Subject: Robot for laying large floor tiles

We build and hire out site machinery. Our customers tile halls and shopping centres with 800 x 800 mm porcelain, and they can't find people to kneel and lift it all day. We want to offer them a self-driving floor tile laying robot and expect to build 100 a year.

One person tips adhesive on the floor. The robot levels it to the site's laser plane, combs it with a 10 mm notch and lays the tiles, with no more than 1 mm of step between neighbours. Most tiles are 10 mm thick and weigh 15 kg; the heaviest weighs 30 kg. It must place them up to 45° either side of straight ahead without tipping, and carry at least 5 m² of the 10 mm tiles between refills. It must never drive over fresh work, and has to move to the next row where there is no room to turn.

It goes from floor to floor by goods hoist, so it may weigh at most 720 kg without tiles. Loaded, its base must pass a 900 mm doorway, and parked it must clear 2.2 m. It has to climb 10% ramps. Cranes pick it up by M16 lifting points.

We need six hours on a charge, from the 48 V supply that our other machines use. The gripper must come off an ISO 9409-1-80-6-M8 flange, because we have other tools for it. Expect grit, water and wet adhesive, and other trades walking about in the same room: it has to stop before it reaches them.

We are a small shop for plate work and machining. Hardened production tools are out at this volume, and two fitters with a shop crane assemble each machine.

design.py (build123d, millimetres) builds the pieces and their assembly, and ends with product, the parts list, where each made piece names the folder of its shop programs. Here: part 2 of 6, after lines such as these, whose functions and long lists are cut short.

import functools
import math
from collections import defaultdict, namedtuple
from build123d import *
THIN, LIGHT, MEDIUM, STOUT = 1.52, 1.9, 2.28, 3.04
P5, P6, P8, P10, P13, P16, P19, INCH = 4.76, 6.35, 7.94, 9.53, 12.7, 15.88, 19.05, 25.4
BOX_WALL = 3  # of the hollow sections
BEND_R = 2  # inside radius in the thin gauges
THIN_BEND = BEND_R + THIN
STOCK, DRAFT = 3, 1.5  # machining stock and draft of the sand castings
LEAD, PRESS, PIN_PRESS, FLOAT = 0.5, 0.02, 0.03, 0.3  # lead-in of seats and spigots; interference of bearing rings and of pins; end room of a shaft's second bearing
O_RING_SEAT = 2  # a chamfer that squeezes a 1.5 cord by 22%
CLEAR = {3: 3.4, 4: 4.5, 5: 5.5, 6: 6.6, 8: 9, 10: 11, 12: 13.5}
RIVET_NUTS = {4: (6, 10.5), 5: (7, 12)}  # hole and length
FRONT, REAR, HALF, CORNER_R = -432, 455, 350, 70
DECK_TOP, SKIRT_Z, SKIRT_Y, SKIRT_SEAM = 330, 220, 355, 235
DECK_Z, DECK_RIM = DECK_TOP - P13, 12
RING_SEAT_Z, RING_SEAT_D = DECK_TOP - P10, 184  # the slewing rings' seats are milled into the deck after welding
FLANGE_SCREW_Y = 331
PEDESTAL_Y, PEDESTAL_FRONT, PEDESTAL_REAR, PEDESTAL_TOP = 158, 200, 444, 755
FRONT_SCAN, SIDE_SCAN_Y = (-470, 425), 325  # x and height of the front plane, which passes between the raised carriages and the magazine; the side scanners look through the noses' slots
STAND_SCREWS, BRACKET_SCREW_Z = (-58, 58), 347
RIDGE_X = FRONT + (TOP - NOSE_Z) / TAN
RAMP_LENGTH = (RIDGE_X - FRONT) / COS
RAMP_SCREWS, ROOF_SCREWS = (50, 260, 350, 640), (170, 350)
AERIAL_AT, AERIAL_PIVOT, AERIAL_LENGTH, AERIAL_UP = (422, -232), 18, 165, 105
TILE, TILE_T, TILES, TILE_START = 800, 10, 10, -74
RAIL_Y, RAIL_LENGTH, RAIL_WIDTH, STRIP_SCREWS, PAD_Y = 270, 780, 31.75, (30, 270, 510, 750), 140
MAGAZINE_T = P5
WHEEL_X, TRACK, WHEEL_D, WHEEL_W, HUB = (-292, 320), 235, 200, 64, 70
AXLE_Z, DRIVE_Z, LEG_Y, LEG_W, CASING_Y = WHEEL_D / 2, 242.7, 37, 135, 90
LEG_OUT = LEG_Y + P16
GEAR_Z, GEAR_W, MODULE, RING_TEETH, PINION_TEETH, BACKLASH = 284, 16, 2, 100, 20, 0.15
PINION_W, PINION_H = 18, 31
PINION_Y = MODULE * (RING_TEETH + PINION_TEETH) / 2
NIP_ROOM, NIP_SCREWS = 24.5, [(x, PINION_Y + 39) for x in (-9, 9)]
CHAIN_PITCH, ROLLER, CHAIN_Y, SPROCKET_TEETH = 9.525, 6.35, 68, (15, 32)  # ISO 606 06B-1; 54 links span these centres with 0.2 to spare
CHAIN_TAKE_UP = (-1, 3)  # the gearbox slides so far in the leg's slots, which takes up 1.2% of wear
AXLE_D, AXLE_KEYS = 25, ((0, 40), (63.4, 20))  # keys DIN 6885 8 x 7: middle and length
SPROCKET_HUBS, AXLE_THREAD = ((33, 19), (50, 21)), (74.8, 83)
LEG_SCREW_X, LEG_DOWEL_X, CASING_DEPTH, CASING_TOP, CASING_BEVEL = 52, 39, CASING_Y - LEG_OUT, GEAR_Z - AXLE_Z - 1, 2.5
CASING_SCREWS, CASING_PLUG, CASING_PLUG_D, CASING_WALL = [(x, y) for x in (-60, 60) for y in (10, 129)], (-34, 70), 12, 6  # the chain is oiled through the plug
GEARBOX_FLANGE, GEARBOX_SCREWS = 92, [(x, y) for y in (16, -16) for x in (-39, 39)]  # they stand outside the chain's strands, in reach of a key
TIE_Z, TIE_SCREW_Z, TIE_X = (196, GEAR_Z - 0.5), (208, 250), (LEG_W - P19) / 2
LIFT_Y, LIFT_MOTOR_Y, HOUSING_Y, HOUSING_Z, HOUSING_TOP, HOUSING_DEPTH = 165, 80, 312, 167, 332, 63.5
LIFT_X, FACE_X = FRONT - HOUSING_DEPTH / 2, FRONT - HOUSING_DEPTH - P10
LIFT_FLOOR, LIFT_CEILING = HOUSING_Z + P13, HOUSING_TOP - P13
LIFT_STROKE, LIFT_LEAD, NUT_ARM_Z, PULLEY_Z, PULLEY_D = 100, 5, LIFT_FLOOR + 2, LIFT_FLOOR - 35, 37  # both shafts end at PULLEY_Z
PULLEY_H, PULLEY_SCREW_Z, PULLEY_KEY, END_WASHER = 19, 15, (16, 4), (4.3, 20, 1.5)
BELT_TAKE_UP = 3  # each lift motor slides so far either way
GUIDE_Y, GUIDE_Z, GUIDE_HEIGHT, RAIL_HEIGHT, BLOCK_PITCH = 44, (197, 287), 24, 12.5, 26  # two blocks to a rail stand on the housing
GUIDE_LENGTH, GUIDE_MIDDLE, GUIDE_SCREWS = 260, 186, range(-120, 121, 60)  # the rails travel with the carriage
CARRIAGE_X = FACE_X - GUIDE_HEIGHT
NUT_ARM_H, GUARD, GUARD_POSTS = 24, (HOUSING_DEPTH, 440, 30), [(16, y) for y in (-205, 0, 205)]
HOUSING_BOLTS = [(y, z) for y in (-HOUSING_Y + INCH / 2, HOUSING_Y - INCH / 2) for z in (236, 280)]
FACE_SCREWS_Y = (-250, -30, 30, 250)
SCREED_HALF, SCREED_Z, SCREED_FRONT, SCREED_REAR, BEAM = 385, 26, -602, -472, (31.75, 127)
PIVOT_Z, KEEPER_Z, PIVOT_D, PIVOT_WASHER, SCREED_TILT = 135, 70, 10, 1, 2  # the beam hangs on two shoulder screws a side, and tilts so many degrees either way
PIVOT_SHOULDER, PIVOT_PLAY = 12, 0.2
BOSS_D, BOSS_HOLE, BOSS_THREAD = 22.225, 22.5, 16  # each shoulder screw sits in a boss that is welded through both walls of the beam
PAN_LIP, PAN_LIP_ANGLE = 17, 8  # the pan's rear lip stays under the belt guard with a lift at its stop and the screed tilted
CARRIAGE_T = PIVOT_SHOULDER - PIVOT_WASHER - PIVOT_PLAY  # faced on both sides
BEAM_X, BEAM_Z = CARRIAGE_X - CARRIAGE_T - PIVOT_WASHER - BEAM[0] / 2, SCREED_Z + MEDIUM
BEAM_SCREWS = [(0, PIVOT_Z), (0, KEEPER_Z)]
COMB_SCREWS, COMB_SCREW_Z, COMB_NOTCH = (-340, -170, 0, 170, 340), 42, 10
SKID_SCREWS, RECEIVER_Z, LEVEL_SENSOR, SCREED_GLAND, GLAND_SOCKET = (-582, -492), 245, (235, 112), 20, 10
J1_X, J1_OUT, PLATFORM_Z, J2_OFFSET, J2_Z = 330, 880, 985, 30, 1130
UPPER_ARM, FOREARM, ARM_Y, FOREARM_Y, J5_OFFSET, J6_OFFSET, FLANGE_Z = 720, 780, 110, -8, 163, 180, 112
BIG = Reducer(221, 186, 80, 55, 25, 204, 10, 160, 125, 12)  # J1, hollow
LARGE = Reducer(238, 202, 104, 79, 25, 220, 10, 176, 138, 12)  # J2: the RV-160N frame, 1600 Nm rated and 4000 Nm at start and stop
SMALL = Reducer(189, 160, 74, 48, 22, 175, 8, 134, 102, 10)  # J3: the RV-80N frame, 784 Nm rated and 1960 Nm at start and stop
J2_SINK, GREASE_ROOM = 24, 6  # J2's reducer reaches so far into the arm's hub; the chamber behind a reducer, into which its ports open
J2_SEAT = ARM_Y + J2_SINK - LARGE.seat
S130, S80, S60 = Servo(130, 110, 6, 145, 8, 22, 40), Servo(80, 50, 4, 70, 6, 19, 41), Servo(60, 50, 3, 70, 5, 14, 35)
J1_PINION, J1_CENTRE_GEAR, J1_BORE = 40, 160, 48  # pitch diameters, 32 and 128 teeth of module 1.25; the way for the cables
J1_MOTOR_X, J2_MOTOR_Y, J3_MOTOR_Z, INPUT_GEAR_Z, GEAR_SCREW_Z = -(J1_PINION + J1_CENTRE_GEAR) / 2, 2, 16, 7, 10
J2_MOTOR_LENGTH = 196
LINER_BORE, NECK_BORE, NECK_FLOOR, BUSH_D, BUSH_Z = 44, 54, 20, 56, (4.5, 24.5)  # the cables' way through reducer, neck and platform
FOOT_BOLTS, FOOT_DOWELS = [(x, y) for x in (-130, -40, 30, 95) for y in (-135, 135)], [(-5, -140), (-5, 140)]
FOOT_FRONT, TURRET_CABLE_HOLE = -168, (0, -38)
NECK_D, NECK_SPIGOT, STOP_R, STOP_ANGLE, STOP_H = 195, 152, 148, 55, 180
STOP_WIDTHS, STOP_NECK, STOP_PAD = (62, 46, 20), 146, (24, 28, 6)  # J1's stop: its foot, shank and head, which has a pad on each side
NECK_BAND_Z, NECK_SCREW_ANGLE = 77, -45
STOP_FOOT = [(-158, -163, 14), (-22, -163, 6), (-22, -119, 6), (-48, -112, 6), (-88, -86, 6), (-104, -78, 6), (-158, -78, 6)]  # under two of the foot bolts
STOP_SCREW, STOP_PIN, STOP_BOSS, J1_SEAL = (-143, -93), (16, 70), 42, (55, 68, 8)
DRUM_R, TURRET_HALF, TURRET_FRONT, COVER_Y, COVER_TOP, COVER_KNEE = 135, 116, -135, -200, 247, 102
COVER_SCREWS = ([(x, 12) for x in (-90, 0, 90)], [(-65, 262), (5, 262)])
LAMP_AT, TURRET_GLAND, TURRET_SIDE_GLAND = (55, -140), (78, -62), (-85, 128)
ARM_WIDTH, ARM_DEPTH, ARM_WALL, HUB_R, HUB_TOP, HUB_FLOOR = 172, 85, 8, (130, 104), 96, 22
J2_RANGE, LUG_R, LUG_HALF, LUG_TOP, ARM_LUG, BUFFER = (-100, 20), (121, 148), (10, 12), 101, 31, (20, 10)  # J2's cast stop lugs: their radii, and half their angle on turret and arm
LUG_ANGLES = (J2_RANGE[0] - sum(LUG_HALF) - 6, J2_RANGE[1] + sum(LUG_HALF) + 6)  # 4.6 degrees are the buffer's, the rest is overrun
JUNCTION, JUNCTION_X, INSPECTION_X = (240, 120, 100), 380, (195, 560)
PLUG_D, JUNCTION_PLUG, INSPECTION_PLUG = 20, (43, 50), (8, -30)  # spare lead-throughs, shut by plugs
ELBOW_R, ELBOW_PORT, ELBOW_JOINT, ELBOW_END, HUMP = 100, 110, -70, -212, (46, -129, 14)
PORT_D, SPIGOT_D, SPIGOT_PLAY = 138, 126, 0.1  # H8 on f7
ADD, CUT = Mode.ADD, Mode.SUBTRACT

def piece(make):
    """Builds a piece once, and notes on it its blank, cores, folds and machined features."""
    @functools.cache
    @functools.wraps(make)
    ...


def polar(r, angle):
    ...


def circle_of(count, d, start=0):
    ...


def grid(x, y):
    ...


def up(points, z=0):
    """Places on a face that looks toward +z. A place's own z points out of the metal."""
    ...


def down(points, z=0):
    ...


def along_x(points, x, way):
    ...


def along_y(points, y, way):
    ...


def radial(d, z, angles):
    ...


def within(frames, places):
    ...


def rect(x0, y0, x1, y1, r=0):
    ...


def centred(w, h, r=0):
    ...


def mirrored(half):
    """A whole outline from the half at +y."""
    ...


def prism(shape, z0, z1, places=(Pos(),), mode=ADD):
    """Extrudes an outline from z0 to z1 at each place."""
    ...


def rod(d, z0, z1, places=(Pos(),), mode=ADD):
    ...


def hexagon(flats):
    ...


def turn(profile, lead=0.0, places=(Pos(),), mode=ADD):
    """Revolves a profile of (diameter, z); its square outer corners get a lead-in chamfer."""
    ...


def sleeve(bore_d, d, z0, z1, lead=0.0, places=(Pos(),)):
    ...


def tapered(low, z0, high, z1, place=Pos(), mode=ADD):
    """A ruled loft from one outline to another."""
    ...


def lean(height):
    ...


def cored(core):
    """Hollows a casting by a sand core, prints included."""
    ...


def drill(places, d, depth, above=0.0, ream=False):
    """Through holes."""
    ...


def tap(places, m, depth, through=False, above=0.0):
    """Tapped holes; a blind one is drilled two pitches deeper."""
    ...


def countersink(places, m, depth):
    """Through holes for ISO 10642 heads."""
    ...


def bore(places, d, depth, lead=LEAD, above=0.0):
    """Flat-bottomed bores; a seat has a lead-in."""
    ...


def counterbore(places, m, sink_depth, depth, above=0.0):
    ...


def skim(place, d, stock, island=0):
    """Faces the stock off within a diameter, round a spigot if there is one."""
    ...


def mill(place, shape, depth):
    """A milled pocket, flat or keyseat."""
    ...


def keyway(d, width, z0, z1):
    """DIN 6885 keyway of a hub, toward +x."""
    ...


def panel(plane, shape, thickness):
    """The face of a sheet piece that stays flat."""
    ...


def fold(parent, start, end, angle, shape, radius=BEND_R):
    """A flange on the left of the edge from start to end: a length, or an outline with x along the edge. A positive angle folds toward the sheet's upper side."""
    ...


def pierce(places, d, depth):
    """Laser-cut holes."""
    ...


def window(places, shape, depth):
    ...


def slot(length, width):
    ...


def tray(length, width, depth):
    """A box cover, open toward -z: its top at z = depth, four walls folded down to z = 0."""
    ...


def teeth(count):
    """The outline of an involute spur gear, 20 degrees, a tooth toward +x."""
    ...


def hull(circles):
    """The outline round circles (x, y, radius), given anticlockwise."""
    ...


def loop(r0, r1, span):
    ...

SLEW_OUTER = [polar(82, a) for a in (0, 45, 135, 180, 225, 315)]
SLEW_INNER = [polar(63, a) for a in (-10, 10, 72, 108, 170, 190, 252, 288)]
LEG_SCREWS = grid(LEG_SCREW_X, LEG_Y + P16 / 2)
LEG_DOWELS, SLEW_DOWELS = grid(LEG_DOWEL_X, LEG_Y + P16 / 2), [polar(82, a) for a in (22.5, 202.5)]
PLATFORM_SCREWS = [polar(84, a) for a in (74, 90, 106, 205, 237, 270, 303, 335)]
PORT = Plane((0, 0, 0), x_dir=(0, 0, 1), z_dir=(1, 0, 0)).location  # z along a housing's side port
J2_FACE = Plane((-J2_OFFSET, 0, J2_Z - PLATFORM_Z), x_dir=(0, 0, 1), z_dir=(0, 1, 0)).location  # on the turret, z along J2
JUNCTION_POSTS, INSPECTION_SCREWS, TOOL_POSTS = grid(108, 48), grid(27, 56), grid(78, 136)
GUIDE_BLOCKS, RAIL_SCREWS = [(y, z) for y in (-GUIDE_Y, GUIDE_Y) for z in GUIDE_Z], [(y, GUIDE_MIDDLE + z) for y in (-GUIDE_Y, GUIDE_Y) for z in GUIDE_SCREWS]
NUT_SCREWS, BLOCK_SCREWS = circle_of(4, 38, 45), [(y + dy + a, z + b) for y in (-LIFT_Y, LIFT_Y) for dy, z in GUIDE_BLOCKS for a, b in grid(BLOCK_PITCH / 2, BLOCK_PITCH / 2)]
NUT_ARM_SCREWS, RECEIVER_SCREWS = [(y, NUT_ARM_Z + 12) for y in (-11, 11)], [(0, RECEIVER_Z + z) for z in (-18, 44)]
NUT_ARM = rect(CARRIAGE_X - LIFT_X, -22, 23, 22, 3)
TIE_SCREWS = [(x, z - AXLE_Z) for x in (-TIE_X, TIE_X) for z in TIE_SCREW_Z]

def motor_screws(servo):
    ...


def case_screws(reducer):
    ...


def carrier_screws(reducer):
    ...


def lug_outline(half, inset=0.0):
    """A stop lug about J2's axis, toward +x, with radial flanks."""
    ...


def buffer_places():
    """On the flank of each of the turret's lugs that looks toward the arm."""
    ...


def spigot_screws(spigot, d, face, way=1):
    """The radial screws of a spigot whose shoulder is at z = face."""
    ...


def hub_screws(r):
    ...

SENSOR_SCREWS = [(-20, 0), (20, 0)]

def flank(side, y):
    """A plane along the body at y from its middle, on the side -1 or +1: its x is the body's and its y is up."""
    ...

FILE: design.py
def roof(side):
    x, y = polar(-STOP_R, STOP_ANGLE)
    with BuildPart() as half:
        panel(Plane.XY, [(RIDGE_X + 3, 0.5 * side), (REAR, 0.5 * side), (REAR, side * HALF, CORNER_R), (RIDGE_X + 3, side * HALF)], THIN)
        pierce(up([(J1_X, 0)], THIN), NECK_D + 6, THIN)
        pierce(up([(x, side * FLANGE_SCREW_Y) for x in ROOF_SCREWS], THIN), CLEAR[6], THIN)
        if side < 0:
            window([Pos(J1_X + x, 0, THIN)], rect(-27, y - 28, 27, 10, 4), THIN)
            pierce(up([AERIAL_AT], THIN), 12.5, THIN)
    return half.part


@piece
def make_near_roof():
    return roof(-1)


@piece
def make_far_roof():
    return roof(1)


@piece
def make_magazine_deck():
    radius = 5
    tongue = TILE_START - P5 + radius
    with BuildPart() as deck:
        bed = panel(Plane.XY, mirrored([(tongue, 200), (-12, 200, 6), (-12, HALF, 6), (RAMP_LENGTH, HALF, 6)]), MAGAZINE_T)
        fold(bed, (tongue, -200), (tongue, 200), 90, [(0, 0), (400, 0), (400, 121, 15), (0, 121, 15)], radius)
        pierce(up([(s, y) for s in RAMP_SCREWS for y in (-FLANGE_SCREW_Y, FLANGE_SCREW_Y)], MAGAZINE_T), CLEAR[6], MAGAZINE_T)
        tap(along_x([(y, z) for y in (-PAD_Y, PAD_Y) for z in (45, 110)], TILE_START - P5, 1), 5, MAGAZINE_T, True)
    return deck.part


@piece
def make_magazine_rail():
    with BuildPart() as rail:
        prism(centred(RAIL_WIDTH, P19, BOX_WALL), 0, RAIL_LENGTH, [Plane.YZ.location])
        prism(centred(RAIL_WIDTH - 2 * BOX_WALL, P19 - 2 * BOX_WALL), 0, RAIL_LENGTH, [Plane.YZ.location], CUT)
        drill(up([(s, 0) for s in STRIP_SCREWS], P19 / 2), RIVET_NUTS[5][0], BOX_WALL)
    return rail.part


@piece
def make_wear_strip():
    with BuildPart() as strip:
        panel(Plane.XY, rect(0, -RAIL_WIDTH / 2, RAIL_LENGTH, RAIL_WIDTH / 2, 3), P8)
        countersink(up([(s, 0) for s in STRIP_SCREWS], P8), 5, P8)
    return strip.part


@piece
def make_tile_stop():
    with BuildPart() as stop:
        panel(Plane.XY, rect(-40, 28, 40, 130, 5), P5)
        countersink(up([(0, 45), (0, 110)], P5), 5, P5)
    return stop.part


@piece
def make_tile():
    with BuildPart() as tile:
        prism(rect(0, -TILE / 2, TILE, TILE / 2), 0, TILE_T)
        chamfer(tile.edges().filter_by(Axis.Z, reverse=True), 1.2)
    return tile.part


# ---------------------------------------------------------------- wheel modules
GEAR_SPIGOT = 109.9  # centres the gear in the slewing ring's 110 bore


@piece
def make_steering_gear():
    """The fork's top plate, with the steering teeth on its rim."""
    with BuildPart() as gear:
        turn([(102, 0), (MODULE * (RING_TEETH + 2), 0), (MODULE * (RING_TEETH + 2), GEAR_W), (GEAR_SPIGOT, GEAR_W), (GEAR_SPIGOT, GEAR_W + 4), (102, GEAR_W + 4)], LEAD)
        counterbore(up(LEG_SCREWS, GEAR_W), 8, 8.5, GEAR_W)
        counterbore(down(SLEW_INNER), 8, 8.5, GEAR_W)
        drill(down(LEG_DOWELS), 8 - PIN_PRESS, GEAR_W, ream=True)
        prism(teeth(RING_TEETH), -1, 30, mode=Mode.INTERSECT)
    return gear.part


@piece
def make_steering_pinion():
    tip = MODULE * (PINION_TEETH + 2)
    with BuildPart() as pinion:
        turn([(S60.shaft, 0), (tip, 0), (tip, PINION_W), (32, PINION_W), (32, PINION_H), (S60.shaft, PINION_H)], LEAD)
        prism(teeth(PINION_TEETH), -1, 40, mode=Mode.INTERSECT)
        keyway(S60.shaft, 5, 0, PINION_H)
        tap(radial(32, 25, [90]), 5, 10, True)
    return pinion.part


@piece
def make_pinion_guard():
    """Fences the steering pinion and both nips of its mesh."""
    x, low, high, top = NIP_ROOM - BEND_R, GEAR_Z + 2, GEAR_Z + 27, DECK_Z - THIN_BEND
    with BuildPart() as guard:
        back = panel(flank(1, PINION_Y + NIP_ROOM + THIN), [(-x, low), (x, low), (x, high), (16, high, 2), (16, top), (-16, top), (-16, high, 2), (-x, high)], THIN)
        fold(back, (x, high), (x, low), 90, 40)
        fold(back, (-x, low), (-x, high), 90, 40)
        fold(back, (-16, top), (16, top), -90, 18)
        pierce(up(NIP_SCREWS, DECK_Z), CLEAR[5], THIN)
    return guard.part


def leg_outline(inset=0.0, top=GEAR_Z - AXLE_Z, radius=0):
    r = LEG_W / 2 - inset
    return [(-r, -r, r), (r, -r, r), *((x, top, radius) if radius else (x, top) for x in (r, -r))]


@piece
def make_fork_leg():
    top, (slack, tight) = GEAR_Z - AXLE_Z, CHAIN_TAKE_UP
    drive = Pos(0, DRIVE_Z - AXLE_Z + (slack + tight) / 2)
    on_top = lambda x: along_y([(-x, P16 / 2), (x, P16 / 2)], top, 1)
    with BuildPart() as leg:
        panel(Plane.XY, leg_outline(top=top + 1), P16)
        pierce(up([(0, 0)], P16), 42, P16)
        window([drive * Pos(0, 0, P16)], slot(S80.pilot + 0.2, S80.pilot + 0.2 + tight - slack), P16)
        bore(up([(0, 0)], P16), 47, 12 + FLOAT / 2)  # seat of a 6005; the two legs leave the axle its end room
        for place in within(drive, up(GEARBOX_SCREWS, P16)):
            mill(place, slot(7, 7 + tight - slack), P16 + 0.5)
        tap(up(CASING_SCREWS, P16), 4, P16, True)
        counterbore(up(TIE_SCREWS, P16), 8, 8.5, P16)
        skim(along_y([(0, P16 / 2)], top, 1)[0], LEG_W + 5, 1)
        tap(on_top(LEG_SCREW_X), 8, 16)
        bore(on_top(LEG_DOWEL_X), 8, 11, 0.3)
    return leg.part


@piece
def make_fork_tie():
    """Two of them close the fork into a box."""
    with BuildPart() as tie:
        panel(Plane.XY, rect(-LEG_Y - 1, TIE_Z[0], LEG_Y + 1, TIE_Z[1]), P19)
        for way in (-1, 1):
            skim(along_x([(sum(TIE_Z) / 2, P19 / 2)], way * LEG_Y, way)[0], 100, 1)
            tap(along_x([(z, P19 / 2) for z in TIE_SCREW_Z], way * LEG_Y, way), 8, 20)
    return tie.part


@piece
def make_chain_casing():
    depth, top = CASING_DEPTH, CASING_TOP
    with BuildPart() as casing:
        prism(leg_outline(0, top, 3), 0, depth)
        chamfer(casing.edges().group_by(Axis.Z)[-1], CASING_BEVEL)
        mill(down([(0, 0)])[0] * Rot(0, 0, 180), leg_outline(12, top - CASING_WALL, 12), depth - CASING_WALL)
        drill(up([CASING_PLUG], depth), CASING_PLUG_D, CASING_WALL)
        counterbore(up(CASING_SCREWS, depth), 4, 5, depth)
    return casing.part


@piece
def make_axle():
    """z runs from the middle of the wheel toward the chain."""
    start, end = AXLE_THREAD
    with BuildPart() as axle:
        turn([(0, -LEG_OUT - 5), (31.5, -LEG_OUT - 5), (31.5, -LEG_OUT), (AXLE_D, -LEG_OUT), (AXLE_D, start - 2.5), (17.6, start - 2.5), (17.6, start), (20, start), (20, end), (0, end)], LEAD)
        for (z, length), run_out in zip(AXLE_KEYS, (0, 8)):  # the sprocket's key has square ends
            mill(Plane((AXLE_D / 2, 0, z), x_dir=(0, 0, 1), z_dir=(1, 0, 0)).location, slot(length + run_out, 8), 4)
    return axle.part


@piece
def make_axle_spacer():
    with BuildPart() as spacer:
        sleeve(AXLE_D + 0.1, 31.5, 0, LEG_OUT - 12 - HUB / 2, 0.3)
    return spacer.part


@piece
def make_key(length, form, width=8, height=7):
    with BuildPart() as key:
        prism(slot(length, width) if form == "A" else centred(length, width), 0, height)  # DIN 6885
    return key.part


@piece
def make_axle_nut():
    with BuildPart() as nut:
        sleeve(20, 32, 0, 8, LEAD)
        prism(rect(14, -2, 17, 2), 0, 8, [Rot(0, 0, a) for a in range(0, 360, 90)], CUT)
    return nut.part


@piece
def make_wheel():
    w, h = WHEEL_W / 2, HUB / 2
    with BuildPart() as wheel:
        turn([(AXLE_D, -h), (52, -h), (52, -8, 5), (150, -8, 5), (150, -w), (WHEEL_D, -w, 8), (WHEEL_D, w, 8), (150, w), (150, 8, 5), (52, 8, 5), (52, h), (AXLE_D, h)], LEAD)
        keyway(AXLE_D, 8, -h, h)
    return wheel.part


def pitch_radius(count):
    return CHAIN_PITCH / 2 / math.sin(math.pi / count)


def sprocket(count, bore_d, key, hub, hub_end):
    """z = 0 is the fork leg's outer face."""
    r, middle = pitch_radius(count), CHAIN_Y - LEG_OUT
    with BuildPart() as wheel:
        rod(2 * r + 4, middle - 2.6, middle + 2.6)
        rod(ROLLER + 0.04, 0, 30, up(circle_of(count, 2 * r, 90)), CUT)
        sleeve(bore_d, hub, 1, hub_end, LEAD)
        rod(bore_d, 0, 30, mode=CUT)
        keyway(bore_d, key, 0, 30)
        if bore_d == AXLE_D:  # a nose that bears on the bearing's inner ring alone
            sleeve(bore_d + 2 * LEAD, 31.5, 0, 1)
            prism(rect(0, -key / 2, hub / 2, key / 2), 0, 1, mode=CUT)
        else:
            tap(radial(hub, 5.5, [180]), 5, (hub - bore_d) / 2 + 1, True)
    return wheel.part


@piece
def make_drive_sprocket():
    return sprocket(SPROCKET_TEETH[0], S80.shaft, 6, *SPROCKET_HUBS[0])


@piece
def make_wheel_sprocket():
    return sprocket(SPROCKET_TEETH[1], AXLE_D, 8, *SPROCKET_HUBS[1])


@piece
def make_chain():
    span, (r1, r0) = DRIVE_Z - AXLE_Z, map(pitch_radius, SPROCKET_TEETH)
    rollers = [p for p in circle_of(SPROCKET_TEETH[1], 2 * r0, 90) if p[1] < 7]
    upper = [(x, y + span) for x, y in circle_of(SPROCKET_TEETH[0], 2 * r1, 90) if y > 3]
    (xa, ya), (xb, yb) = max(rollers, key=sum), max(upper)
    links = round(math.dist((xa, ya), (xb, yb)) / CHAIN_PITCH)
    rollers += upper + [(side * (xa + (xb - xa) * k / links + 0.3), ya + (yb - ya) * k / links) for k in range(1, links) for side in (-1, 1)]
    with BuildPart() as chain:
        prism(loop(r0 + 4.1, r1 + 4.1, span), -6.75, 6.75)
        prism(loop(r0 - 4.1, r1 - 4.1, span), -7, 7, mode=CUT)
        prism(loop(r0 + 6, r1 + 6, span), -2.9, 2.9, mode=CUT)
        rod(ROLLER, -3, 3, up(rollers))
    return chain.part


@piece
def make_slewing_outer():
    with BuildPart() as ring:  # z = 0 is the inner ring's underside
        top = RING_SEAT_Z - GEAR_Z - GEAR_W
        turn([(145.1, 1.5), (180, 1.5), (180, top), (145.1, top), (145.1, 14), (153.1, 10), (145.1, 6)], LEAD)
        tap(up(SLEW_OUTER, top), 8, top - 1.5, True)
        bore(up(SLEW_DOWELS, top), 8, 12, 0.3)
    return ring.part


@piece
def make_slewing_inner():
    with BuildPart() as ring:
        turn([(110, 0), (145, 0), (145, 6), (153, 10), (145, 14), (145, 19), (110, 19)], LEAD)
        tap(down(SLEW_INNER), 8, 19, True)
    return ring.part


# ---------------------------------------------------------------- motors and reducers
def motor_body(size, z0, z1, relief):
    half = size / 2
    prism([(-half + relief, -half), (half - relief, -half), (half, -half + relief), (half, half - relief), (half - relief, half), (-half + relief, half), (-half, half - relief), (-half, -half + relief)], z0, z1)


def rotor_room(servo, length, play):
    """The shaft and the rotor behind the flange."""
    d, core = servo.shaft + play, servo.flange * 0.4 + play
    return [(0, -length - play), (d, -length - play), (d, -length + 8 - play), (core, -length + 8 - play), (core, -14 + play), (d, -14 + play), (d, 6), (0, 6)]


ANGLED_PLUG = 82  # from the motor's axis


def servo_case(servo, length):
    """A servo motor with brake and encoder: flange face at z = 0, shaft toward +z, plugs toward +x; J2's plug is angled toward the flange."""
    size, cap, angled = servo.flange, 0.2 * length, length == J2_MOTOR_LENGTH
    with BuildPart() as case:
        prism(centred(size, size, size * 0.17), -12, 0)
        motor_body(size, cap - length, -12, size * 0.33)
        turn([(0, -length), (size * 0.66, -length, 4), (size * 0.66, cap - length), (0, cap - length)])
        turn([(0, 0), (servo.pilot, 0), (servo.pilot, servo.pilot_length), (0, servo.pilot_length)], LEAD)
        rod(size * 0.16, 0, size * (0.58 if angled else 0.48), along_x([(0, cap / 2 - length)], 0, 1))
        if angled:
            rod(28, 4 - length, 50 - length, up([(ANGLED_PLUG, 0)]))
        turn(rotor_room(servo, length * 0.6, 0.1), mode=CUT)
        if servo.m > 5:
            drill(up(motor_screws(servo)), CLEAR[servo.m], 12)
        else:
            tap(up(motor_screws(servo)), servo.m, 12, True)
    return case.part


def servo_shaft(servo, length, reach):
    key = {14: 5, 19: 6, 22: 6}[servo.shaft]
    with BuildPart() as shaft:
        turn(rotor_room(servo, length, 0))
        turn([(0, 5), (servo.shaft, 5), (servo.shaft, reach), (0, reach)], LEAD)
        rod(servo.shaft, 4, 7)
        prism(rect(0, -key / 2, servo.shaft / 2 + key * 0.4, key / 2), reach - 22, reach - 3)
        if servo == S60:
            tap(up([(0, 0)], reach), 4, 11)
    return shaft.part


@piece
def make_servo_case(servo, length):
    return servo_case(servo, length)


@piece
def make_servo_rotor(servo, length, reach):
    return servo_shaft(servo, length * 0.6, reach)

@piece
def make_wheel_motor():
    """A servo on a right-angle planetary gearbox: output toward +z, motor toward +y."""
    with BuildPart() as motor:
        prism(centred(80, 76, 6), -72, 0)
        prism(centred(GEARBOX_FLANGE, 76, 6), -20, 0)
        turn([(0, 0), (S80.pilot, 0), (S80.pilot, S80.pilot_length), (0, S80.pilot_length)], LEAD)
        column = Plane((0, 0, -LEG_Y), x_dir=(1, 0, 0), z_dir=(0, 1, 0)).location
        rod(70, 37, 115, [column])
        prism(centred(S80.flange, S80.flange, 20), 115, 232, [column])
        turn([(0, 232), (62, 232), (62, 258, 4), (0, 258)], places=[column])
        turn(rotor_room(S80, 50, 0.1), mode=CUT)
        tap(up(GEARBOX_SCREWS), S80.m, 14)
    return motor.part


@piece
def make_wheel_motor_shaft():
    return servo_shaft(S80, 50, S80.shaft_length)


def reducer_race(r, play):
    """The main bearing between a reducer's case and its carrier."""
    d = r.carrier + play
    return [(d, -r.length + 15), (d + 10, -r.length + 20), (d + 10, -25), (d, -20)]


@piece
def make_reducer_case(r):
    """A cycloidal reducer's pin ring; the output face is at z = 0."""
    with BuildPart() as case:
        turn([(r.carrier + 0.1, -r.length), *reducer_race(r, 0.1), (r.carrier + 0.1, -6), (r.pilot, -6), (r.pilot, r.flange - r.seat), (r.od, r.flange - r.seat), (r.od, -r.seat), (r.pilot, -r.seat), (r.pilot, -r.length)], LEAD)
        drill(up(case_screws(r), r.flange - r.seat), CLEAR[r.m], r.flange)
    return case.part


@piece
def make_reducer_carrier(r, hollow):
    """The carrier with its cranks and discs; the hollow one has a cable tube and a centre gear below."""
    inside = [(J1_BORE, 0), (J1_BORE, -r.length - 44), (J1_SEAL[0], -r.length - 44), (J1_SEAL[0], -r.length - 18), (J1_CENTRE_GEAR - 0.5, -r.length - 18), (J1_CENTRE_GEAR - 0.5, -r.length - 1), (139, -r.length - 1), (139, -r.length)] if hollow else [(0, 0), (0, -25), (33, -25), (33, -r.length)]
    with BuildPart() as carrier:
        turn([*inside, (r.carrier, -r.length), *reducer_race(r, 0), (r.carrier, 0)], LEAD)
        tap(up(carrier_screws(r)), r.carrier_m, 22)
    return carrier.part


@piece
def make_input_gear(length, d):
    with BuildPart() as gear:
        sleeve(S130.shaft + 0.02, d, 0, length, LEAD)
        keyway(S130.shaft, 6, 0, length)
        tap(radial(d, GEAR_SCREW_Z, [90]), 4, (d - S130.shaft) / 2 + 1, True)
    return gear.part


# ---------------------------------------------------------------- spreader
def housing_bar(seat, motors=()):
    """The top or bottom bar of the cross housing, its inside face up at z = 0."""
    panel(Plane.XY.offset(-P13), centred(HOUSING_DEPTH, 2 * HOUSING_Y), P13)
    lifts = up([(0, -LIFT_Y), (0, LIFT_Y)])
    pierce(lifts, 23, P13)
    for place in motors:
        window([place], slot(S60.pilot + 0.2, S60.pilot + 0.2 + 2 * BELT_TAKE_UP), P13)
    bore(lifts, 28 - PRESS, seat)  # seat of a 6001
    counterbore(down(grid(16, HOUSING_Y - INCH / 2), -P13), 6, 6.5, P13)


@piece
def make_housing_floor():
    motors = up([(0, -LIFT_MOTOR_Y), (0, LIFT_MOTOR_Y)])
    with BuildPart() as floor:
        housing_bar(9, motors)
        for place in within(motors, up(motor_screws(S60))):
            mill(place, slot(CLEAR[5], CLEAR[5] + 2 * BELT_TAKE_UP), P13 + 0.5)
        tap(down(GUARD_POSTS, -P13), 5, P13, True)
        tap([p for way in (-1, 1) for p in along_x([(y, -P13 / 2) for y in FACE_SCREWS_Y], way * HOUSING_DEPTH / 2, way)], 5, 14)
    return floor.part


@piece
def make_housing_lid():
    with BuildPart() as lid:
        housing_bar(9 + FLOAT)
        tap(down([(FRONT_SCAN[0] - LIFT_X, y) for y in STAND_SCREWS], -P13), 5, P13, True)
        tap(along_x([(y, -P13 / 2) for y in FACE_SCREWS_Y], -HOUSING_DEPTH / 2, -1), 5, 14)
    return lid.part


@piece
def make_housing_end():
    with BuildPart() as end:
        prism(centred(HOUSING_DEPTH, INCH), LIFT_FLOOR, LIFT_CEILING)
        drill(along_x([(0, z) for _, z in HOUSING_BOLTS[:2]], -HOUSING_DEPTH / 2, -1), CLEAR[12], HOUSING_DEPTH)
        tap(up([(-16, 0), (16, 0)], LIFT_CEILING) + down([(-16, 0), (16, 0)], LIFT_FLOOR), 6, 16)
    return end.part


FACE_SCREWS = [(y, z) for y in FACE_SCREWS_Y for z in (HOUSING_Z + P13 / 2, HOUSING_TOP - P13 / 2)]


@piece
def make_housing_face():
    with BuildPart() as face:
        panel(Plane.XY, rect(-HOUSING_Y, HOUSING_Z, HOUSING_Y, HOUSING_TOP, 2), P10)
        window(up([(-LIFT_Y, 0), (LIFT_Y, 0)], P10), rect(-23.5, LIFT_FLOOR - 1, 23.5, LIFT_CEILING - 6, 2), P10)
        drill(down(HOUSING_BOLTS), CLEAR[12], P10)
        drill(down(FACE_SCREWS), CLEAR[5], P10)
        counterbore(down(BLOCK_SCREWS), 4, 4.5, P10)
    return face.part


BACK_SCREWS = [(y, HOUSING_Z + P13 / 2) for y in FACE_SCREWS_Y]


@piece
def make_housing_back():
    """Shuts the housing below the front beam against what the tyres throw up."""
    with BuildPart() as back:
        panel(Plane.YZ.offset(FRONT), rect(-HOUSING_Y, HOUSING_Z, HOUSING_Y, SKIRT_Z - 0.5, 2), THIN)
        pierce(along_x(BACK_SCREWS, FRONT + THIN, 1), CLEAR[5], THIN)
    return back.part


def guide_section(play):
    return mirrored([(0, 7.5 + play), (6.5, 7.5 + play), (8, 6 + play), (9.5, 7.5 + play), (RAIL_HEIGHT + play, 7.5 + play)])


GUIDE_AXES = Plane((0, 0, 0), x_dir=(0, 0, 1), z_dir=(0, 1, 0)).location


@piece
def make_guide_rail():
    with BuildPart() as rail:
        prism(guide_section(0), -GUIDE_LENGTH / 2, GUIDE_LENGTH / 2, [GUIDE_AXES])
        counterbore(up([(0, y) for y in GUIDE_SCREWS], RAIL_HEIGHT), 4, 5.3, RAIL_HEIGHT)
    return rail.part


@piece
def make_guide_block():
    """The EGH15CA size, 16 kN static. The four wheels at their peak pull the comb with 5.2 kN: that is 4.1 kN on each lower block, 8.2 if one carriage takes it all, and 13.6 from a snag at the screed's very end."""
    with BuildPart() as block:
        prism(centred(34, 57, 1), 4.5, GUIDE_HEIGHT)
        prism(guide_section(0.04), -30, 30, [GUIDE_AXES], CUT)
        tap(up(grid(BLOCK_PITCH / 2, BLOCK_PITCH / 2), GUIDE_HEIGHT), 4, 8.5)
    return block.part


PULLEY_KEYSEAT = Plane((6, 0, PULLEY_Z + PULLEY_H / 2), x_dir=(0, 0, 1), z_dir=(1, 0, 0)).location
PULLEY_SCREW = radial(26, PULLEY_SCREW_Z, [180])


@piece
def make_ball_screw():
    low, high = LIFT_FLOOR - 1, LIFT_CEILING + 1
    with BuildPart() as screw:
        turn([(0, PULLEY_Z), (12, PULLEY_Z), (12, low - 8), (12.01, low - 8), (12.01, low), (16, low), (16, high), (12.01, high), (12.01, high + 8), (0, high + 8)], 0.3)
        prism(rect(-8, -8, -5, 8), PULLEY_Z + PULLEY_SCREW_Z - 4, PULLEY_Z + PULLEY_SCREW_Z + 4, mode=CUT)
        mill(PULLEY_KEYSEAT, slot(*PULLEY_KEY), 2.5)
        tap(down([(0, 0)], PULLEY_Z), 4, 11)
    return screw.part


NUT_FLANGE = LIFT_CEILING - LIFT_STROKE - 2 - 4 - NUT_ARM_Z - NUT_ARM_H


@piece
def make_ball_nut():
    with BuildPart() as nut:
        turn([(16.1, 0), (27.97, 0), (27.97, NUT_ARM_H), (46, NUT_ARM_H), (46, NUT_ARM_H + NUT_FLANGE), (16.1, NUT_ARM_H + NUT_FLANGE)], LEAD)
        drill(up(NUT_SCREWS, NUT_ARM_H + NUT_FLANGE), CLEAR[4], NUT_FLANGE)
    return nut.part


@piece
def make_nut_arm():
    with BuildPart() as arm:
        prism(NUT_ARM, 0, NUT_ARM_H)
        bore(up([(0, 0)], NUT_ARM_H), 28, NUT_ARM_H)
        tap(up(NUT_SCREWS, NUT_ARM_H), 4, 12)
        tap(along_x([(y, z - NUT_ARM_Z) for y, z in NUT_ARM_SCREWS], CARRIAGE_X - LIFT_X, -1), 5, 15)
    return arm.part


@piece
def make_pulley(bore_d):
    """HTD 5M, 24 teeth. It sits wholly on its shaft, hub up: a key drives it, and a washer on the shaft's end carries it."""
    with BuildPart() as pulley:
        rod(PULLEY_D, 0, 11)
        rod(3, 0, 11, up(circle_of(24, PULLEY_D - 1)), CUT)
        rod(PULLEY_D + 5, 0, 0.8, up([(0, 0)]) + up([(0, 0)], 10.2))
        rod(26, 11, PULLEY_H)
        rod(bore_d, 0, PULLEY_H, mode=CUT)
        keyway(bore_d, 5 if bore_d == S60.shaft else PULLEY_KEY[1], 0, PULLEY_H)
        tap(PULLEY_SCREW, 4, 13 - bore_d / 2 + 1, True)
    return pulley.part


@piece
def make_lift_belt():
    r, span = PULLEY_D / 2, LIFT_Y - LIFT_MOTOR_Y
    with BuildPart() as belt:
        prism(loop(r + 1.7, r + 1.7, span), 1, 10)
        prism(loop(r, r, span), 1, 10, mode=CUT)
    return belt.part


@piece
def make_belt_guard():
    with BuildPart() as guard:
        tray(*GUARD)
        pierce(up(GUARD_POSTS, GUARD[2] + THIN), CLEAR[5], THIN)
    return guard.part


def carriage_plate(slotted):
    """It covers the housing's window at every height. The beam turns on the upper screw; the lower one runs in a slot, whose ends stop the tilt."""
    swing, t, stock = (PIVOT_Z - KEEPER_Z) * math.sin(math.radians(SCREED_TILT)), CARRIAGE_T, (P13 - CARRIAGE_T) / 2
    with BuildPart() as carriage:
        panel(Plane.XY.offset(-stock), rect(-61, KEEPER_Z - 15, 61, LIFT_CEILING - 3, 6), P13)
        for face in down([(0, GUIDE_MIDDLE)]) + up([(0, GUIDE_MIDDLE)], t):  # seats of the rails and of the pivots' heads and washers
            skim(face, 300, stock)
        tap(up(RAIL_SCREWS + RECEIVER_SCREWS, t), 4, t, True)
        counterbore(up(NUT_ARM_SCREWS, t), 5, 5.5, t)
        mill(Pos(0, KEEPER_Z, t), slot(PIVOT_D + 2 * swing + 2 * slotted, PIVOT_D + 0.3), t + 0.5)
        if slotted:
            mill(Pos(0, PIVOT_Z, t), slot(PIVOT_D + 2, PIVOT_D + 0.04), t + 0.5)
        else:
            drill(up([(0, PIVOT_Z)], t), PIVOT_D, t, ream=True)
    return carriage.part


@piece
def make_carriage():
    return carriage_plate(False)


@piece
def make_slotted_carriage():
    return carriage_plate(True)


@piece
def make_shoulder_screw():
    with BuildPart() as screw:  # ISO 7379 10 x 12, M8; z = 0 is under its head
        turn([(0, -PIVOT_SHOULDER - 13), (8, -PIVOT_SHOULDER - 13), (8, -PIVOT_SHOULDER), (PIVOT_D - 0.04, -PIVOT_SHOULDER), (PIVOT_D - 0.04, 0), (16, 0), (16, 7), (0, 7)], 0.2)
        prism(hexagon(5), 3, 7, mode=CUT)
    return screw.part


BEAM_BOSSES = along_x([(side * LIFT_Y + y, z - BEAM_Z) for side in (-1, 1) for y, z in BEAM_SCREWS], BEAM[0] / 2, 1)
BEAM_FRONT_NUTS = along_x([(side * LEVEL_SENSOR[0] + y, LEVEL_SENSOR[1] - BEAM_Z) for side in (-1, 1) for y, _ in SENSOR_SCREWS], -BEAM[0] / 2, -1)


@piece
def make_screed_beam():
    section = Plane.XZ.location * Pos(0, BEAM[1] / 2)
    with BuildPart() as beam:
        prism(centred(*BEAM, BOX_WALL), -SCREED_HALF, SCREED_HALF, [section])
        prism(centred(BEAM[0] - 2 * BOX_WALL, BEAM[1] - 2 * BOX_WALL), -SCREED_HALF, SCREED_HALF, [section], CUT)
        drill(BEAM_BOSSES, BOSS_HOLE, BEAM[0])
        drill(BEAM_FRONT_NUTS, RIVET_NUTS[4][0], BOX_WALL)
        drill(along_x([(side * LEVEL_SENSOR[0], LEVEL_SENSOR[1] - BEAM_Z) for side in (-1, 1)], -BEAM[0] / 2, -1), 8, BOX_WALL)
        drill(up([(0, 0)], BEAM[1]), 19, BOX_WALL)  # wider than the gland's bore, which keeps the leads off its edge
    return beam.part


@piece
def make_pivot_boss():
    """TIG welded to both walls of the beam, dressed flush and then tapped; z = 0 is the seat of the screw's shoulder."""
    with BuildPart() as boss:
        rod(BOSS_D, -BEAM[0], 0)
        tap(up([(0, 0)]), 8, BOSS_THREAD)
    return boss.part


@piece
def make_screed_pan():
    radius = 3
    x0, x1 = SCREED_FRONT + radius + MEDIUM, SCREED_REAR - radius - MEDIUM
    with BuildPart() as pan:
        floor = panel(Plane.XY.offset(SCREED_Z), rect(x0, -SCREED_HALF, x1, SCREED_HALF), MEDIUM)
        fold(floor, (x0, -SCREED_HALF), (x0, SCREED_HALF), 90, 22, radius)
        fold(floor, (x1, SCREED_HALF), (x1, -SCREED_HALF), PAN_LIP_ANGLE, PAN_LIP, radius)
        pierce(along_x([(y, COMB_SCREW_Z) for y in COMB_SCREWS], SCREED_FRONT, -1), CLEAR[5], MEDIUM)
    return pan.part


@piece
def make_screed_end():
    x0, x1, top = BEAM_X - BEAM[0] / 2 - 2, BEAM_X + BEAM[0] / 2 + 2, BEAM_Z + BEAM[1] + 4
    with BuildPart() as end:
        panel(Plane.XY, [(SCREED_FRONT, SCREED_Z - 2, 2), (SCREED_REAR + 2, SCREED_Z - 2, 2), (SCREED_REAR + 2, 92, 5), (x1, 92, 4), (x1, top, 3), (x0, top, 3), (x0, 66, 8), (SCREED_FRONT, 55, 3)], STOUT)
        pierce(up([(x, COMB_SCREW_Z) for x in SKID_SCREWS], STOUT), CLEAR[5], STOUT)
    return end.part


@piece
def make_skid():
    with BuildPart() as skid:
        panel(Plane.XY, [(SCREED_FRONT, 5, 4), (SCREED_REAR - 10, 5, 6), (SCREED_REAR + 2, 17, 4), (SCREED_REAR + 2, 56, 3), (SCREED_FRONT, 56, 3)], P6)
        window(up([(x, COMB_SCREW_Z - 2) for x in SKID_SCREWS], P6), slot(CLEAR[5], 16), P6)
    return skid.part


@piece
def make_comb():
    count = int(SCREED_HALF // COMB_NOTCH)
    with BuildPart() as comb:
        panel(Plane.XY, rect(-SCREED_HALF, 10, SCREED_HALF, 54, 1), LIGHT)
        window(up([(COMB_NOTCH * (2 * k - count + 1), 10) for k in range(count)], LIGHT), centred(COMB_NOTCH, 2 * COMB_NOTCH, 1), LIGHT)
        window(up([(y, COMB_SCREW_Z) for y in COMB_SCREWS], LIGHT), slot(CLEAR[5], 13), LIGHT)
    return comb.part


# ---------------------------------------------------------------- arm: turret
J1_DEPTH = J1_OUT - PEDESTAL_TOP
J1_STOP = Rot(0, 0, STOP_ANGLE + 180) * Pos(STOP_R, 0)
J1_MOTOR = Pos(J1_MOTOR_X, 0)


def grease_ports(places, wall):
    """Each opens into the gear chamber, behind the reducer's spigot."""
    drill(places, 5, wall, above=3)
    tap(places, 6, 9, above=3)


J1_PORTS = radial(231, 36, [120, 300])


@piece
def make_arm_base():
    """Foot of the arm and seat of J1's reducer."""
    seat, foot, chamber = J1_DEPTH - BIG.seat, 25, J1_CENTRE_GEAR + 8
    with BuildPart() as base:
        tapered(rect(FOOT_FRONT, -165, 117, 165, 20), -STOCK, rect(FOOT_FRONT + 0.7, -164.3, 116.3, 164.3, 19.3), foot + 2)
        turn([(0, foot), (66, foot), (64, 53, 6), (0, 53)], places=[J1_MOTOR])
        turn([(0, foot), (232, foot), (232 - 2 * lean(seat - foot), seat + STOCK), (0, seat + STOCK)])
        turn([(0, foot + 1), (chamber, foot + 1), (chamber + 2, seat - 25), (179, seat - 25, 3), (181, seat + STOCK), (0, seat + STOCK)], mode=CUT)
        skim(down([(0, 0)])[0], 490, STOCK)
        skim(Pos(0, 0, seat), 240, STOCK)
        bore(up([(0, 0)], seat), BIG.pilot, 28, O_RING_SEAT)
        bore(down([(0, 0)]), J1_SEAL[1], J1_SEAL[2] + 3)
        bore(down([(0, 0)], J1_SEAL[2] + 3), J1_SEAL[0] + 2, foot - J1_SEAL[2], 0)
        bore(within(J1_MOTOR, down([(0, 0)])), S130.pilot, S130.pilot_length + 0.5, O_RING_SEAT)
        bore(within(J1_MOTOR, down([(0, 0)], S130.pilot_length + 0.5)), J1_PINION + 4, 37.5, 0)
        mill(Pos(0, 0, foot + 2), [(-182, -180, 11), (-19, -180, 11), (-19, -116.5, 11), (-46.5, -109, 11), (-87, -83, 11), (-103, -75, 11), (-182, -75, 11)], 2)
        tap(up(case_screws(BIG), seat), BIG.m, 22)
        tap(within(J1_MOTOR, down(motor_screws(S130))), S130.m, 16)
        tap(up([STOP_SCREW], foot), 12, foot, True)
        counterbore(up(FOOT_BOLTS, foot + 2), 12, 2, foot + 2)
        drill(down(FOOT_DOWELS), 10, foot + 2, ream=True)
        grease_ports(J1_PORTS, (231 - chamber) / 2 + 1)
    return base.part


@piece
def make_turret_stop():
    """J1's peak of 2000 Nm bends it to 140 MPa; after a blow at speed it is renewed."""
    foot, shank, neck = (w / 2 for w in STOP_WIDTHS)
    flank_line = [(foot, 0), (foot, 10), (shank, 70), (shank, STOP_NECK, 4), (neck, STOP_NECK, 4), (neck, STOP_H, 2)]
    with BuildPart() as stop:
        panel(Plane.YZ.offset(-INCH / 2), [*flank_line, *((-y, *rest) for y, *rest in flank_line[::-1])], INCH)
    return stop.part


STOP_BOLTS = [p for p in FOOT_BOLTS if p[0] < 0 > p[1]]


@piece
def make_stop_foot():
    with BuildPart() as foot:
        panel(Plane.XY, STOP_FOOT, P19)
        drill(up([*STOP_BOLTS, STOP_SCREW], P19), CLEAR[12], P19)
    return foot.part


@piece
def make_stop_pad():
    with BuildPart() as pad:
        prism(centred(*STOP_PAD[:2], 2), 0, STOP_PAD[2])
    return pad.part


@piece
def make_buffer():
    with BuildPart() as buffer:
        turn([(0, -7), (6, -7), (6, 0), (BUFFER[0], 0), (BUFFER[0], BUFFER[1], 2), (0, BUFFER[1])])
    return buffer.part


NECK_SCREW = radial(NECK_D, NECK_BAND_Z, [NECK_SCREW_ANGLE])  # marks J1's zero


@piece
def make_neck():
    top = PLATFORM_Z - J1_OUT
    with BuildPart() as neck:
        turn([(NECK_BORE, 0), (BIG.carrier, 0), (BIG.carrier, -4), (NECK_D, -4), *((d, NECK_BAND_Z + dz) for d, dz in ((NECK_D, -1), (NECK_D - 2, -1), (NECK_D - 2, 1), (NECK_D, 1))), (NECK_D, top),
              (NECK_SPIGOT - 0.1, top), (NECK_SPIGOT - 0.1, top + 4), (146, top + 4), (146, NECK_FLOOR), (NECK_BORE, NECK_FLOOR)], LEAD)
        drill(down(carrier_screws(BIG)), CLEAR[12], NECK_FLOOR)
        tap(up(PLATFORM_SCREWS, top), 10, 19)
        tap(NECK_SCREW, 5, 10)
    return neck.part


@piece
def make_cable_liner():
    """Keeps the leads off the steel of J1's bore; its collar is pressed into the neck and stops on the reducer."""
    low, top = -J1_DEPTH - 1, NECK_FLOOR
    with BuildPart() as liner:
        turn([(LINER_BORE + 2, low), (J1_BORE - 0.2, low), (J1_BORE - 0.2, 0), (NECK_BORE + 0.08, 0), (NECK_BORE + 0.08, top), (LINER_BORE + 6, top), (LINER_BORE, top - 10), (LINER_BORE, low + 4)], 0.3)
    return liner.part


TURRET_PARTING = 25
PLATFORM_T = 15
J2_FLOOR = ARM_Y + J2_SINK - LARGE.length - GREASE_ROOM
J2_PORTS = radial(2 * DRUM_R - 0.5, J2_FLOOR + GREASE_ROOM / 2, [0, -90])


@piece
def make_turret():
    """Platform, gussets and the drum that holds J2's reducer; z = 0 is its underside."""
    seat, part = J2_SEAT, TURRET_PARTING
    across = Plane.XZ.location  # outlines in x and z, their height toward -y

    def drafted(x0, z0, x1, z1, y):
        d = abs(y - part) * math.tan(math.radians(1.1))
        tapered(rect(x0, z0, x1, z1), -part, rect(x0 + d, z0 + d, x1 - d, z1 - d), -y, across)

    with BuildPart() as turret:
        turn([(100, -1), (2 * (DRUM_R - lean(part)), -1), (2 * DRUM_R, part), (2 * (DRUM_R - lean(seat - part)), seat - 1, 3), (262, seat - 1), (261, seat), (241, seat), (240, seat + STOCK), (LARGE.pilot - 5, seat + STOCK),
              (LARGE.pilot - 7, J2_FLOOR + STOCK, 3), (100, J2_FLOOR + STOCK)], places=[J2_FACE])
        for angle in LUG_ANGLES:  # J2's peak of 3400 Nm bends a lug to 100 MPa
            tapered(lug_outline(LUG_HALF[0]), part, lug_outline(LUG_HALF[0], lean(LUG_TOP - part)), LUG_TOP, J2_FACE * Rot(0, 0, angle))
        drafted(-TURRET_HALF, -6, TURRET_HALF, 24, TURRET_FRONT)
        drafted(-TURRET_HALF, -6, TURRET_HALF, 24, 102)
        drafted(62, -6, 112, STOP_BOSS, 146)
        drafted(-TURRET_HALF, 0, TURRET_HALF, COVER_TOP - 2, -1)
        drafted(-112, -6, 52, 46, 50)
        turn([(0, -2), (106, -2), (104, part), (105, 29), (0, 29)], places=[J2_FACE], mode=CUT)
        for x in (-108, 108):
            tapered(rect(x - 7, 8, x + 7, 170), 0, rect(x - 4.5, 10, x + 4.5, 26), 118, across)
        skim(down([(0, 0)])[0], 370, 7)
        skim(J2_FACE * Pos(0, 0, seat), 2 * (J2_Z - PLATFORM_Z - 24), STOCK + 1)
        bore([J2_FACE * Pos(0, 0, seat)], LARGE.pilot, seat - J2_FLOOR, O_RING_SEAT)
        mill(J2_FACE * down([(0, 0)], -1)[0], centred(S130.flange + 5, S130.flange + 5, 22), J2_MOTOR_Y + 1)
        bore(within(J2_FACE, down([(0, 0)], J2_MOTOR_Y)), S130.pilot, J2_FLOOR + 1 - J2_MOTOR_Y, O_RING_SEAT)
        bore(down([(0, 0)]), NECK_SPIGOT, 4.5)
        bore(down([TURRET_CABLE_HOLE], BUSH_Z[0]), BUSH_D, BUSH_Z[1] - BUSH_Z[0], 0)
        bore(up(PLATFORM_SCREWS, PLATFORM_T + 2), 18, 2, 0, above=8)
        drill(down(PLATFORM_SCREWS), CLEAR[10], PLATFORM_T)
        drill(down([polar(STOP_R, STOP_ANGLE)]), STOP_PIN[0] - PIN_PRESS, STOP_BOSS, ream=True)
        tap(within(J2_FACE, up(case_screws(LARGE), seat)), LARGE.m, 22)
        tap(within(J2_FACE, buffer_places()), 6, 9)
        tap(within(J2_FACE, down(motor_screws(S130), J2_MOTOR_Y)), S130.m, 16)
        tap(along_y(COVER_SCREWS[0], TURRET_FRONT, -1) + along_y(COVER_SCREWS[1], -1, -1), 5, 11)
        grease_ports(within(J2_FACE, J2_PORTS), DRUM_R - LARGE.pilot / 2 + 1)
    return turret.part


@piece
def make_turret_cover():
    """Roof, face and chin in one strip; the cheeks are welded to its edges."""
    half, top, knee = TURRET_HALF + 1, COVER_TOP - BEND_R, 40
    slant = (TURRET_FRONT - COVER_Y - (BEND_R + THIN_BEND) * (1 - math.cos(math.radians(knee)))) / math.sin(math.radians(knee))
    depth, tab = -1 - COVER_Y - BEND_R, (half - 84, half + 26)
    with BuildPart() as cover:
        face = panel(Plane.XZ.offset(-COVER_Y), rect(-half, COVER_KNEE, half, top), THIN)
        roof = fold(face, (-half, top), (half, top), -90, [(0, 0), (2 * half, 0), (2 * half, depth - 1), (tab[1] + 4, depth - 1), (tab[1] + 4, depth - 7), (tab[1], depth - 7), (tab[1], depth - THIN_BEND),
                                                          (tab[0], depth - THIN_BEND), (tab[0], depth - 7), (tab[0] - 4, depth - 7), (tab[0] - 4, depth - 1), (0, depth - 1)])
        fold(roof, (tab[0], depth - THIN_BEND), (tab[1], depth - THIN_BEND), 90, 20)
        chin = fold(face, (half, COVER_KNEE), (-half, COVER_KNEE), -knee, slant)
        fold(chin, (0, slant), (2 * half, slant), knee, 19)
        pierce(along_y(COVER_SCREWS[0], TURRET_FRONT - THIN, -1) + along_y(COVER_SCREWS[1], -1 - THIN, -1), CLEAR[5], THIN)
        pierce(up([LAMP_AT, TURRET_GLAND], COVER_TOP + THIN), 25.4, THIN)
    return cover.part


def cover_cheek(holes):
    front, top = COVER_Y - THIN, COVER_TOP + THIN
    with BuildPart() as cheek:
        panel(Plane.XY, [(front, COVER_KNEE - 1.3, THIN_BEND), (TURRET_FRONT - THIN, 23.3), (-2, 23.3, 2), (-2, top), (front, top, THIN_BEND)], THIN)
        for hole in holes:
            pierce(up([hole], THIN), 25.4, THIN)
    return cheek.part


@piece
def make_front_cheek():
    return cover_cheek([])


@piece
def make_rear_cheek():
    return cover_cheek([TURRET_SIDE_GLAND])


# ---------------------------------------------------------------- arm: upper arm, elbow, forearm
HUBS = ((0, HUB_R[0], LARGE, J2_SINK), (UPPER_ARM, HUB_R[1], SMALL, 0))  # place, radius, reducer, and how deep its output face lies
FIXTURE_HOLES = [(x, y, sink + HUB_FLOOR + 2) for x, _, _, sink in HUBS for y in (-20, 20)]  # hold the casting on the mill


def beam_section(inset):
    half, middle = ARM_WIDTH / 2 - inset, ARM_DEPTH / 2
    edge, r = half - lean(middle), 12 - inset
    return [(-edge, inset, r), (edge, inset, r), (half, middle), (edge, ARM_DEPTH - inset, r), (-edge, ARM_DEPTH - inset, r), (-half, middle)]

@piece
def make_upper_arm():
    """x runs from J2 to J3; z = 0 is the near face, which bears on J3's reducer."""
    middle, top = ARM_DEPTH / 2, HUB_TOP + STOCK
    with BuildPart(mode=Mode.PRIVATE) as core:
        prism(beam_section(ARM_WALL), HUB_R[0] + 6, UPPER_ARM - HUB_R[1] - 6, [Plane.YZ.location])
        tapered(centred(150, 70, 15), ARM_WALL + 1, centred(147, 67, 14), -40, Pos(JUNCTION_X, 0))
        for x, r, _, sink in HUBS:
            turn([(0, sink + HUB_FLOOR + 2), (2 * r - 34, sink + HUB_FLOOR + 2, 6), (2 * r - 28, top), (2 * r - 31, top + 30), (0, top + 30)], places=[Pos(x, 0)])
        for x in INSPECTION_X:
            tapered(centred(44, 90, 12), ARM_WALL + 1, centred(41, 87, 11), -40, Pos(x, 0))
    with BuildPart() as arm:
        prism(beam_section(0), 0, UPPER_ARM, [Plane.YZ.location])
        for x, r, _, sink in HUBS:
            face = -4 - STOCK * (not sink)
            turn([(0, face), (2 * (r - lean(middle - face)), face, 2), (2 * r, middle), (2 * (r - lean(top - middle)), top), (0, top)], places=[Pos(x, 0)])
            turn([(0, sink - 8), (66, sink - 8), (62, sink + 7, 3), (0, sink + 7)], places=[Pos(x, 0)], mode=CUT)
        turn([(0, -5), (LARGE.pilot - 1, -5), (LARGE.pilot - 3, J2_SINK - 4 - STOCK, 3), (0, J2_SINK - 4 - STOCK)], mode=CUT)
        tapered(lug_outline(LUG_HALF[1]), 1, lug_outline(LUG_HALF[1], lean(ARM_LUG)), -ARM_LUG)
        cored(core.part)
        skim(down([(UPPER_ARM, 0)], -4)[0], 2 * HUB_R[1] + 2, STOCK)
        bore(down([(0, 0)], -4), LARGE.pilot + 4, J2_SINK, 0)
        for x, r, reducer, sink in HUBS:
            hub, floor = Pos(x, 0), sink + HUB_FLOOR
            skim(hub * Pos(0, 0, HUB_TOP), 2 * r + 2, STOCK)
            bore(down([(x, 0)], sink - 4), reducer.carrier, 4)
            bore(within(hub, up(carrier_screws(reducer), floor + 2)), 2 * reducer.carrier_m + 2, 2, 0)  # seats of the washers
            drill(within(hub, up(carrier_screws(reducer), floor)), CLEAR[reducer.carrier_m], HUB_FLOOR)
            tap(within(hub, up(hub_screws(r), HUB_TOP)), 5, 11)
        drill([Pos(*hole) for hole in FIXTURE_HOLES], CLEAR[6], HUB_FLOOR + 2 - 7)
        tap(within(Pos(JUNCTION_X, 0), down(JUNCTION_POSTS)) + within([Pos(x, 0) for x in INSPECTION_X], down(INSPECTION_SCREWS)), 5, ARM_WALL, True)
    return arm.part


def hub_cover(r):
    with BuildPart() as cover:
        panel(Plane.XY, Face(Wire.make_circle(r - 1.5)), STOUT)
        pierce(up(hub_screws(r), STOUT), CLEAR[5], STOUT)
    return cover.part


@piece
def make_shoulder_cover():
    return hub_cover(HUB_R[0])


@piece
def make_elbow_hub_cover():
    return hub_cover(HUB_R[1])


@piece
def make_inspection_cover():
    with BuildPart() as cover:
        panel(Plane.XY, centred(72, 130, 6), STOUT)
        pierce(up(INSPECTION_SCREWS, STOUT), CLEAR[5], STOUT)
        pierce(up([INSPECTION_PLUG], STOUT), PLUG_D, STOUT)
    return cover.part


JUNCTION_GLANDS = [(side, y, z) for side in (-1, 1) for y, z in ((-24, 72), (24, 34))]
JUNCTION_PLUGS = along_y([JUNCTION_PLUG], JUNCTION[1] / 2, 1)


@piece
def make_junction_box():
    with BuildPart() as box:
        tray(*JUNCTION)
        pierce(up(JUNCTION_POSTS, JUNCTION[2] + THIN), CLEAR[5], THIN)
        pierce(JUNCTION_PLUGS, PLUG_D, THIN)
        for side, y, z in JUNCTION_GLANDS:
            pierce(along_x([(y, z)], side * JUNCTION[0] / 2, side), 25.4, THIN)
    return box.part


def pear(inset=0.0):
    x, y, r = HUMP
    return hull([(0, 0, ELBOW_R - inset), (-x, y, r - inset), (x, y, r - inset)])


def port_spigot(spigot, face):
    """The spigot on a side port, and its radial screws."""
    skim(PORT * Pos(0, 0, face + spigot.length), PORT_D + 4, STOCK + 2)
    skim(PORT * Pos(0, 0, face), PORT_D + 4, spigot.length, island=SPIGOT_D - SPIGOT_PLAY)
    tap(within(PORT, spigot_screws(spigot, SPIGOT_D, face)), spigot.m, (SPIGOT_D - spigot.bore) / 2 + 1.5, True)


def port_socket(spigot, face, way):
    countersink(spigot_screws(spigot, PORT_D, face, way), spigot.m, (PORT_D - SPIGOT_D) / 2 + 0.5)


J3_OUT = ARM_Y - FOREARM_Y
J3_FLOOR = J3_OUT - SMALL.length - GREASE_ROOM
J3_PORTS = radial(2 * ELBOW_R, J3_FLOOR + GREASE_ROOM / 2, [120, 240])
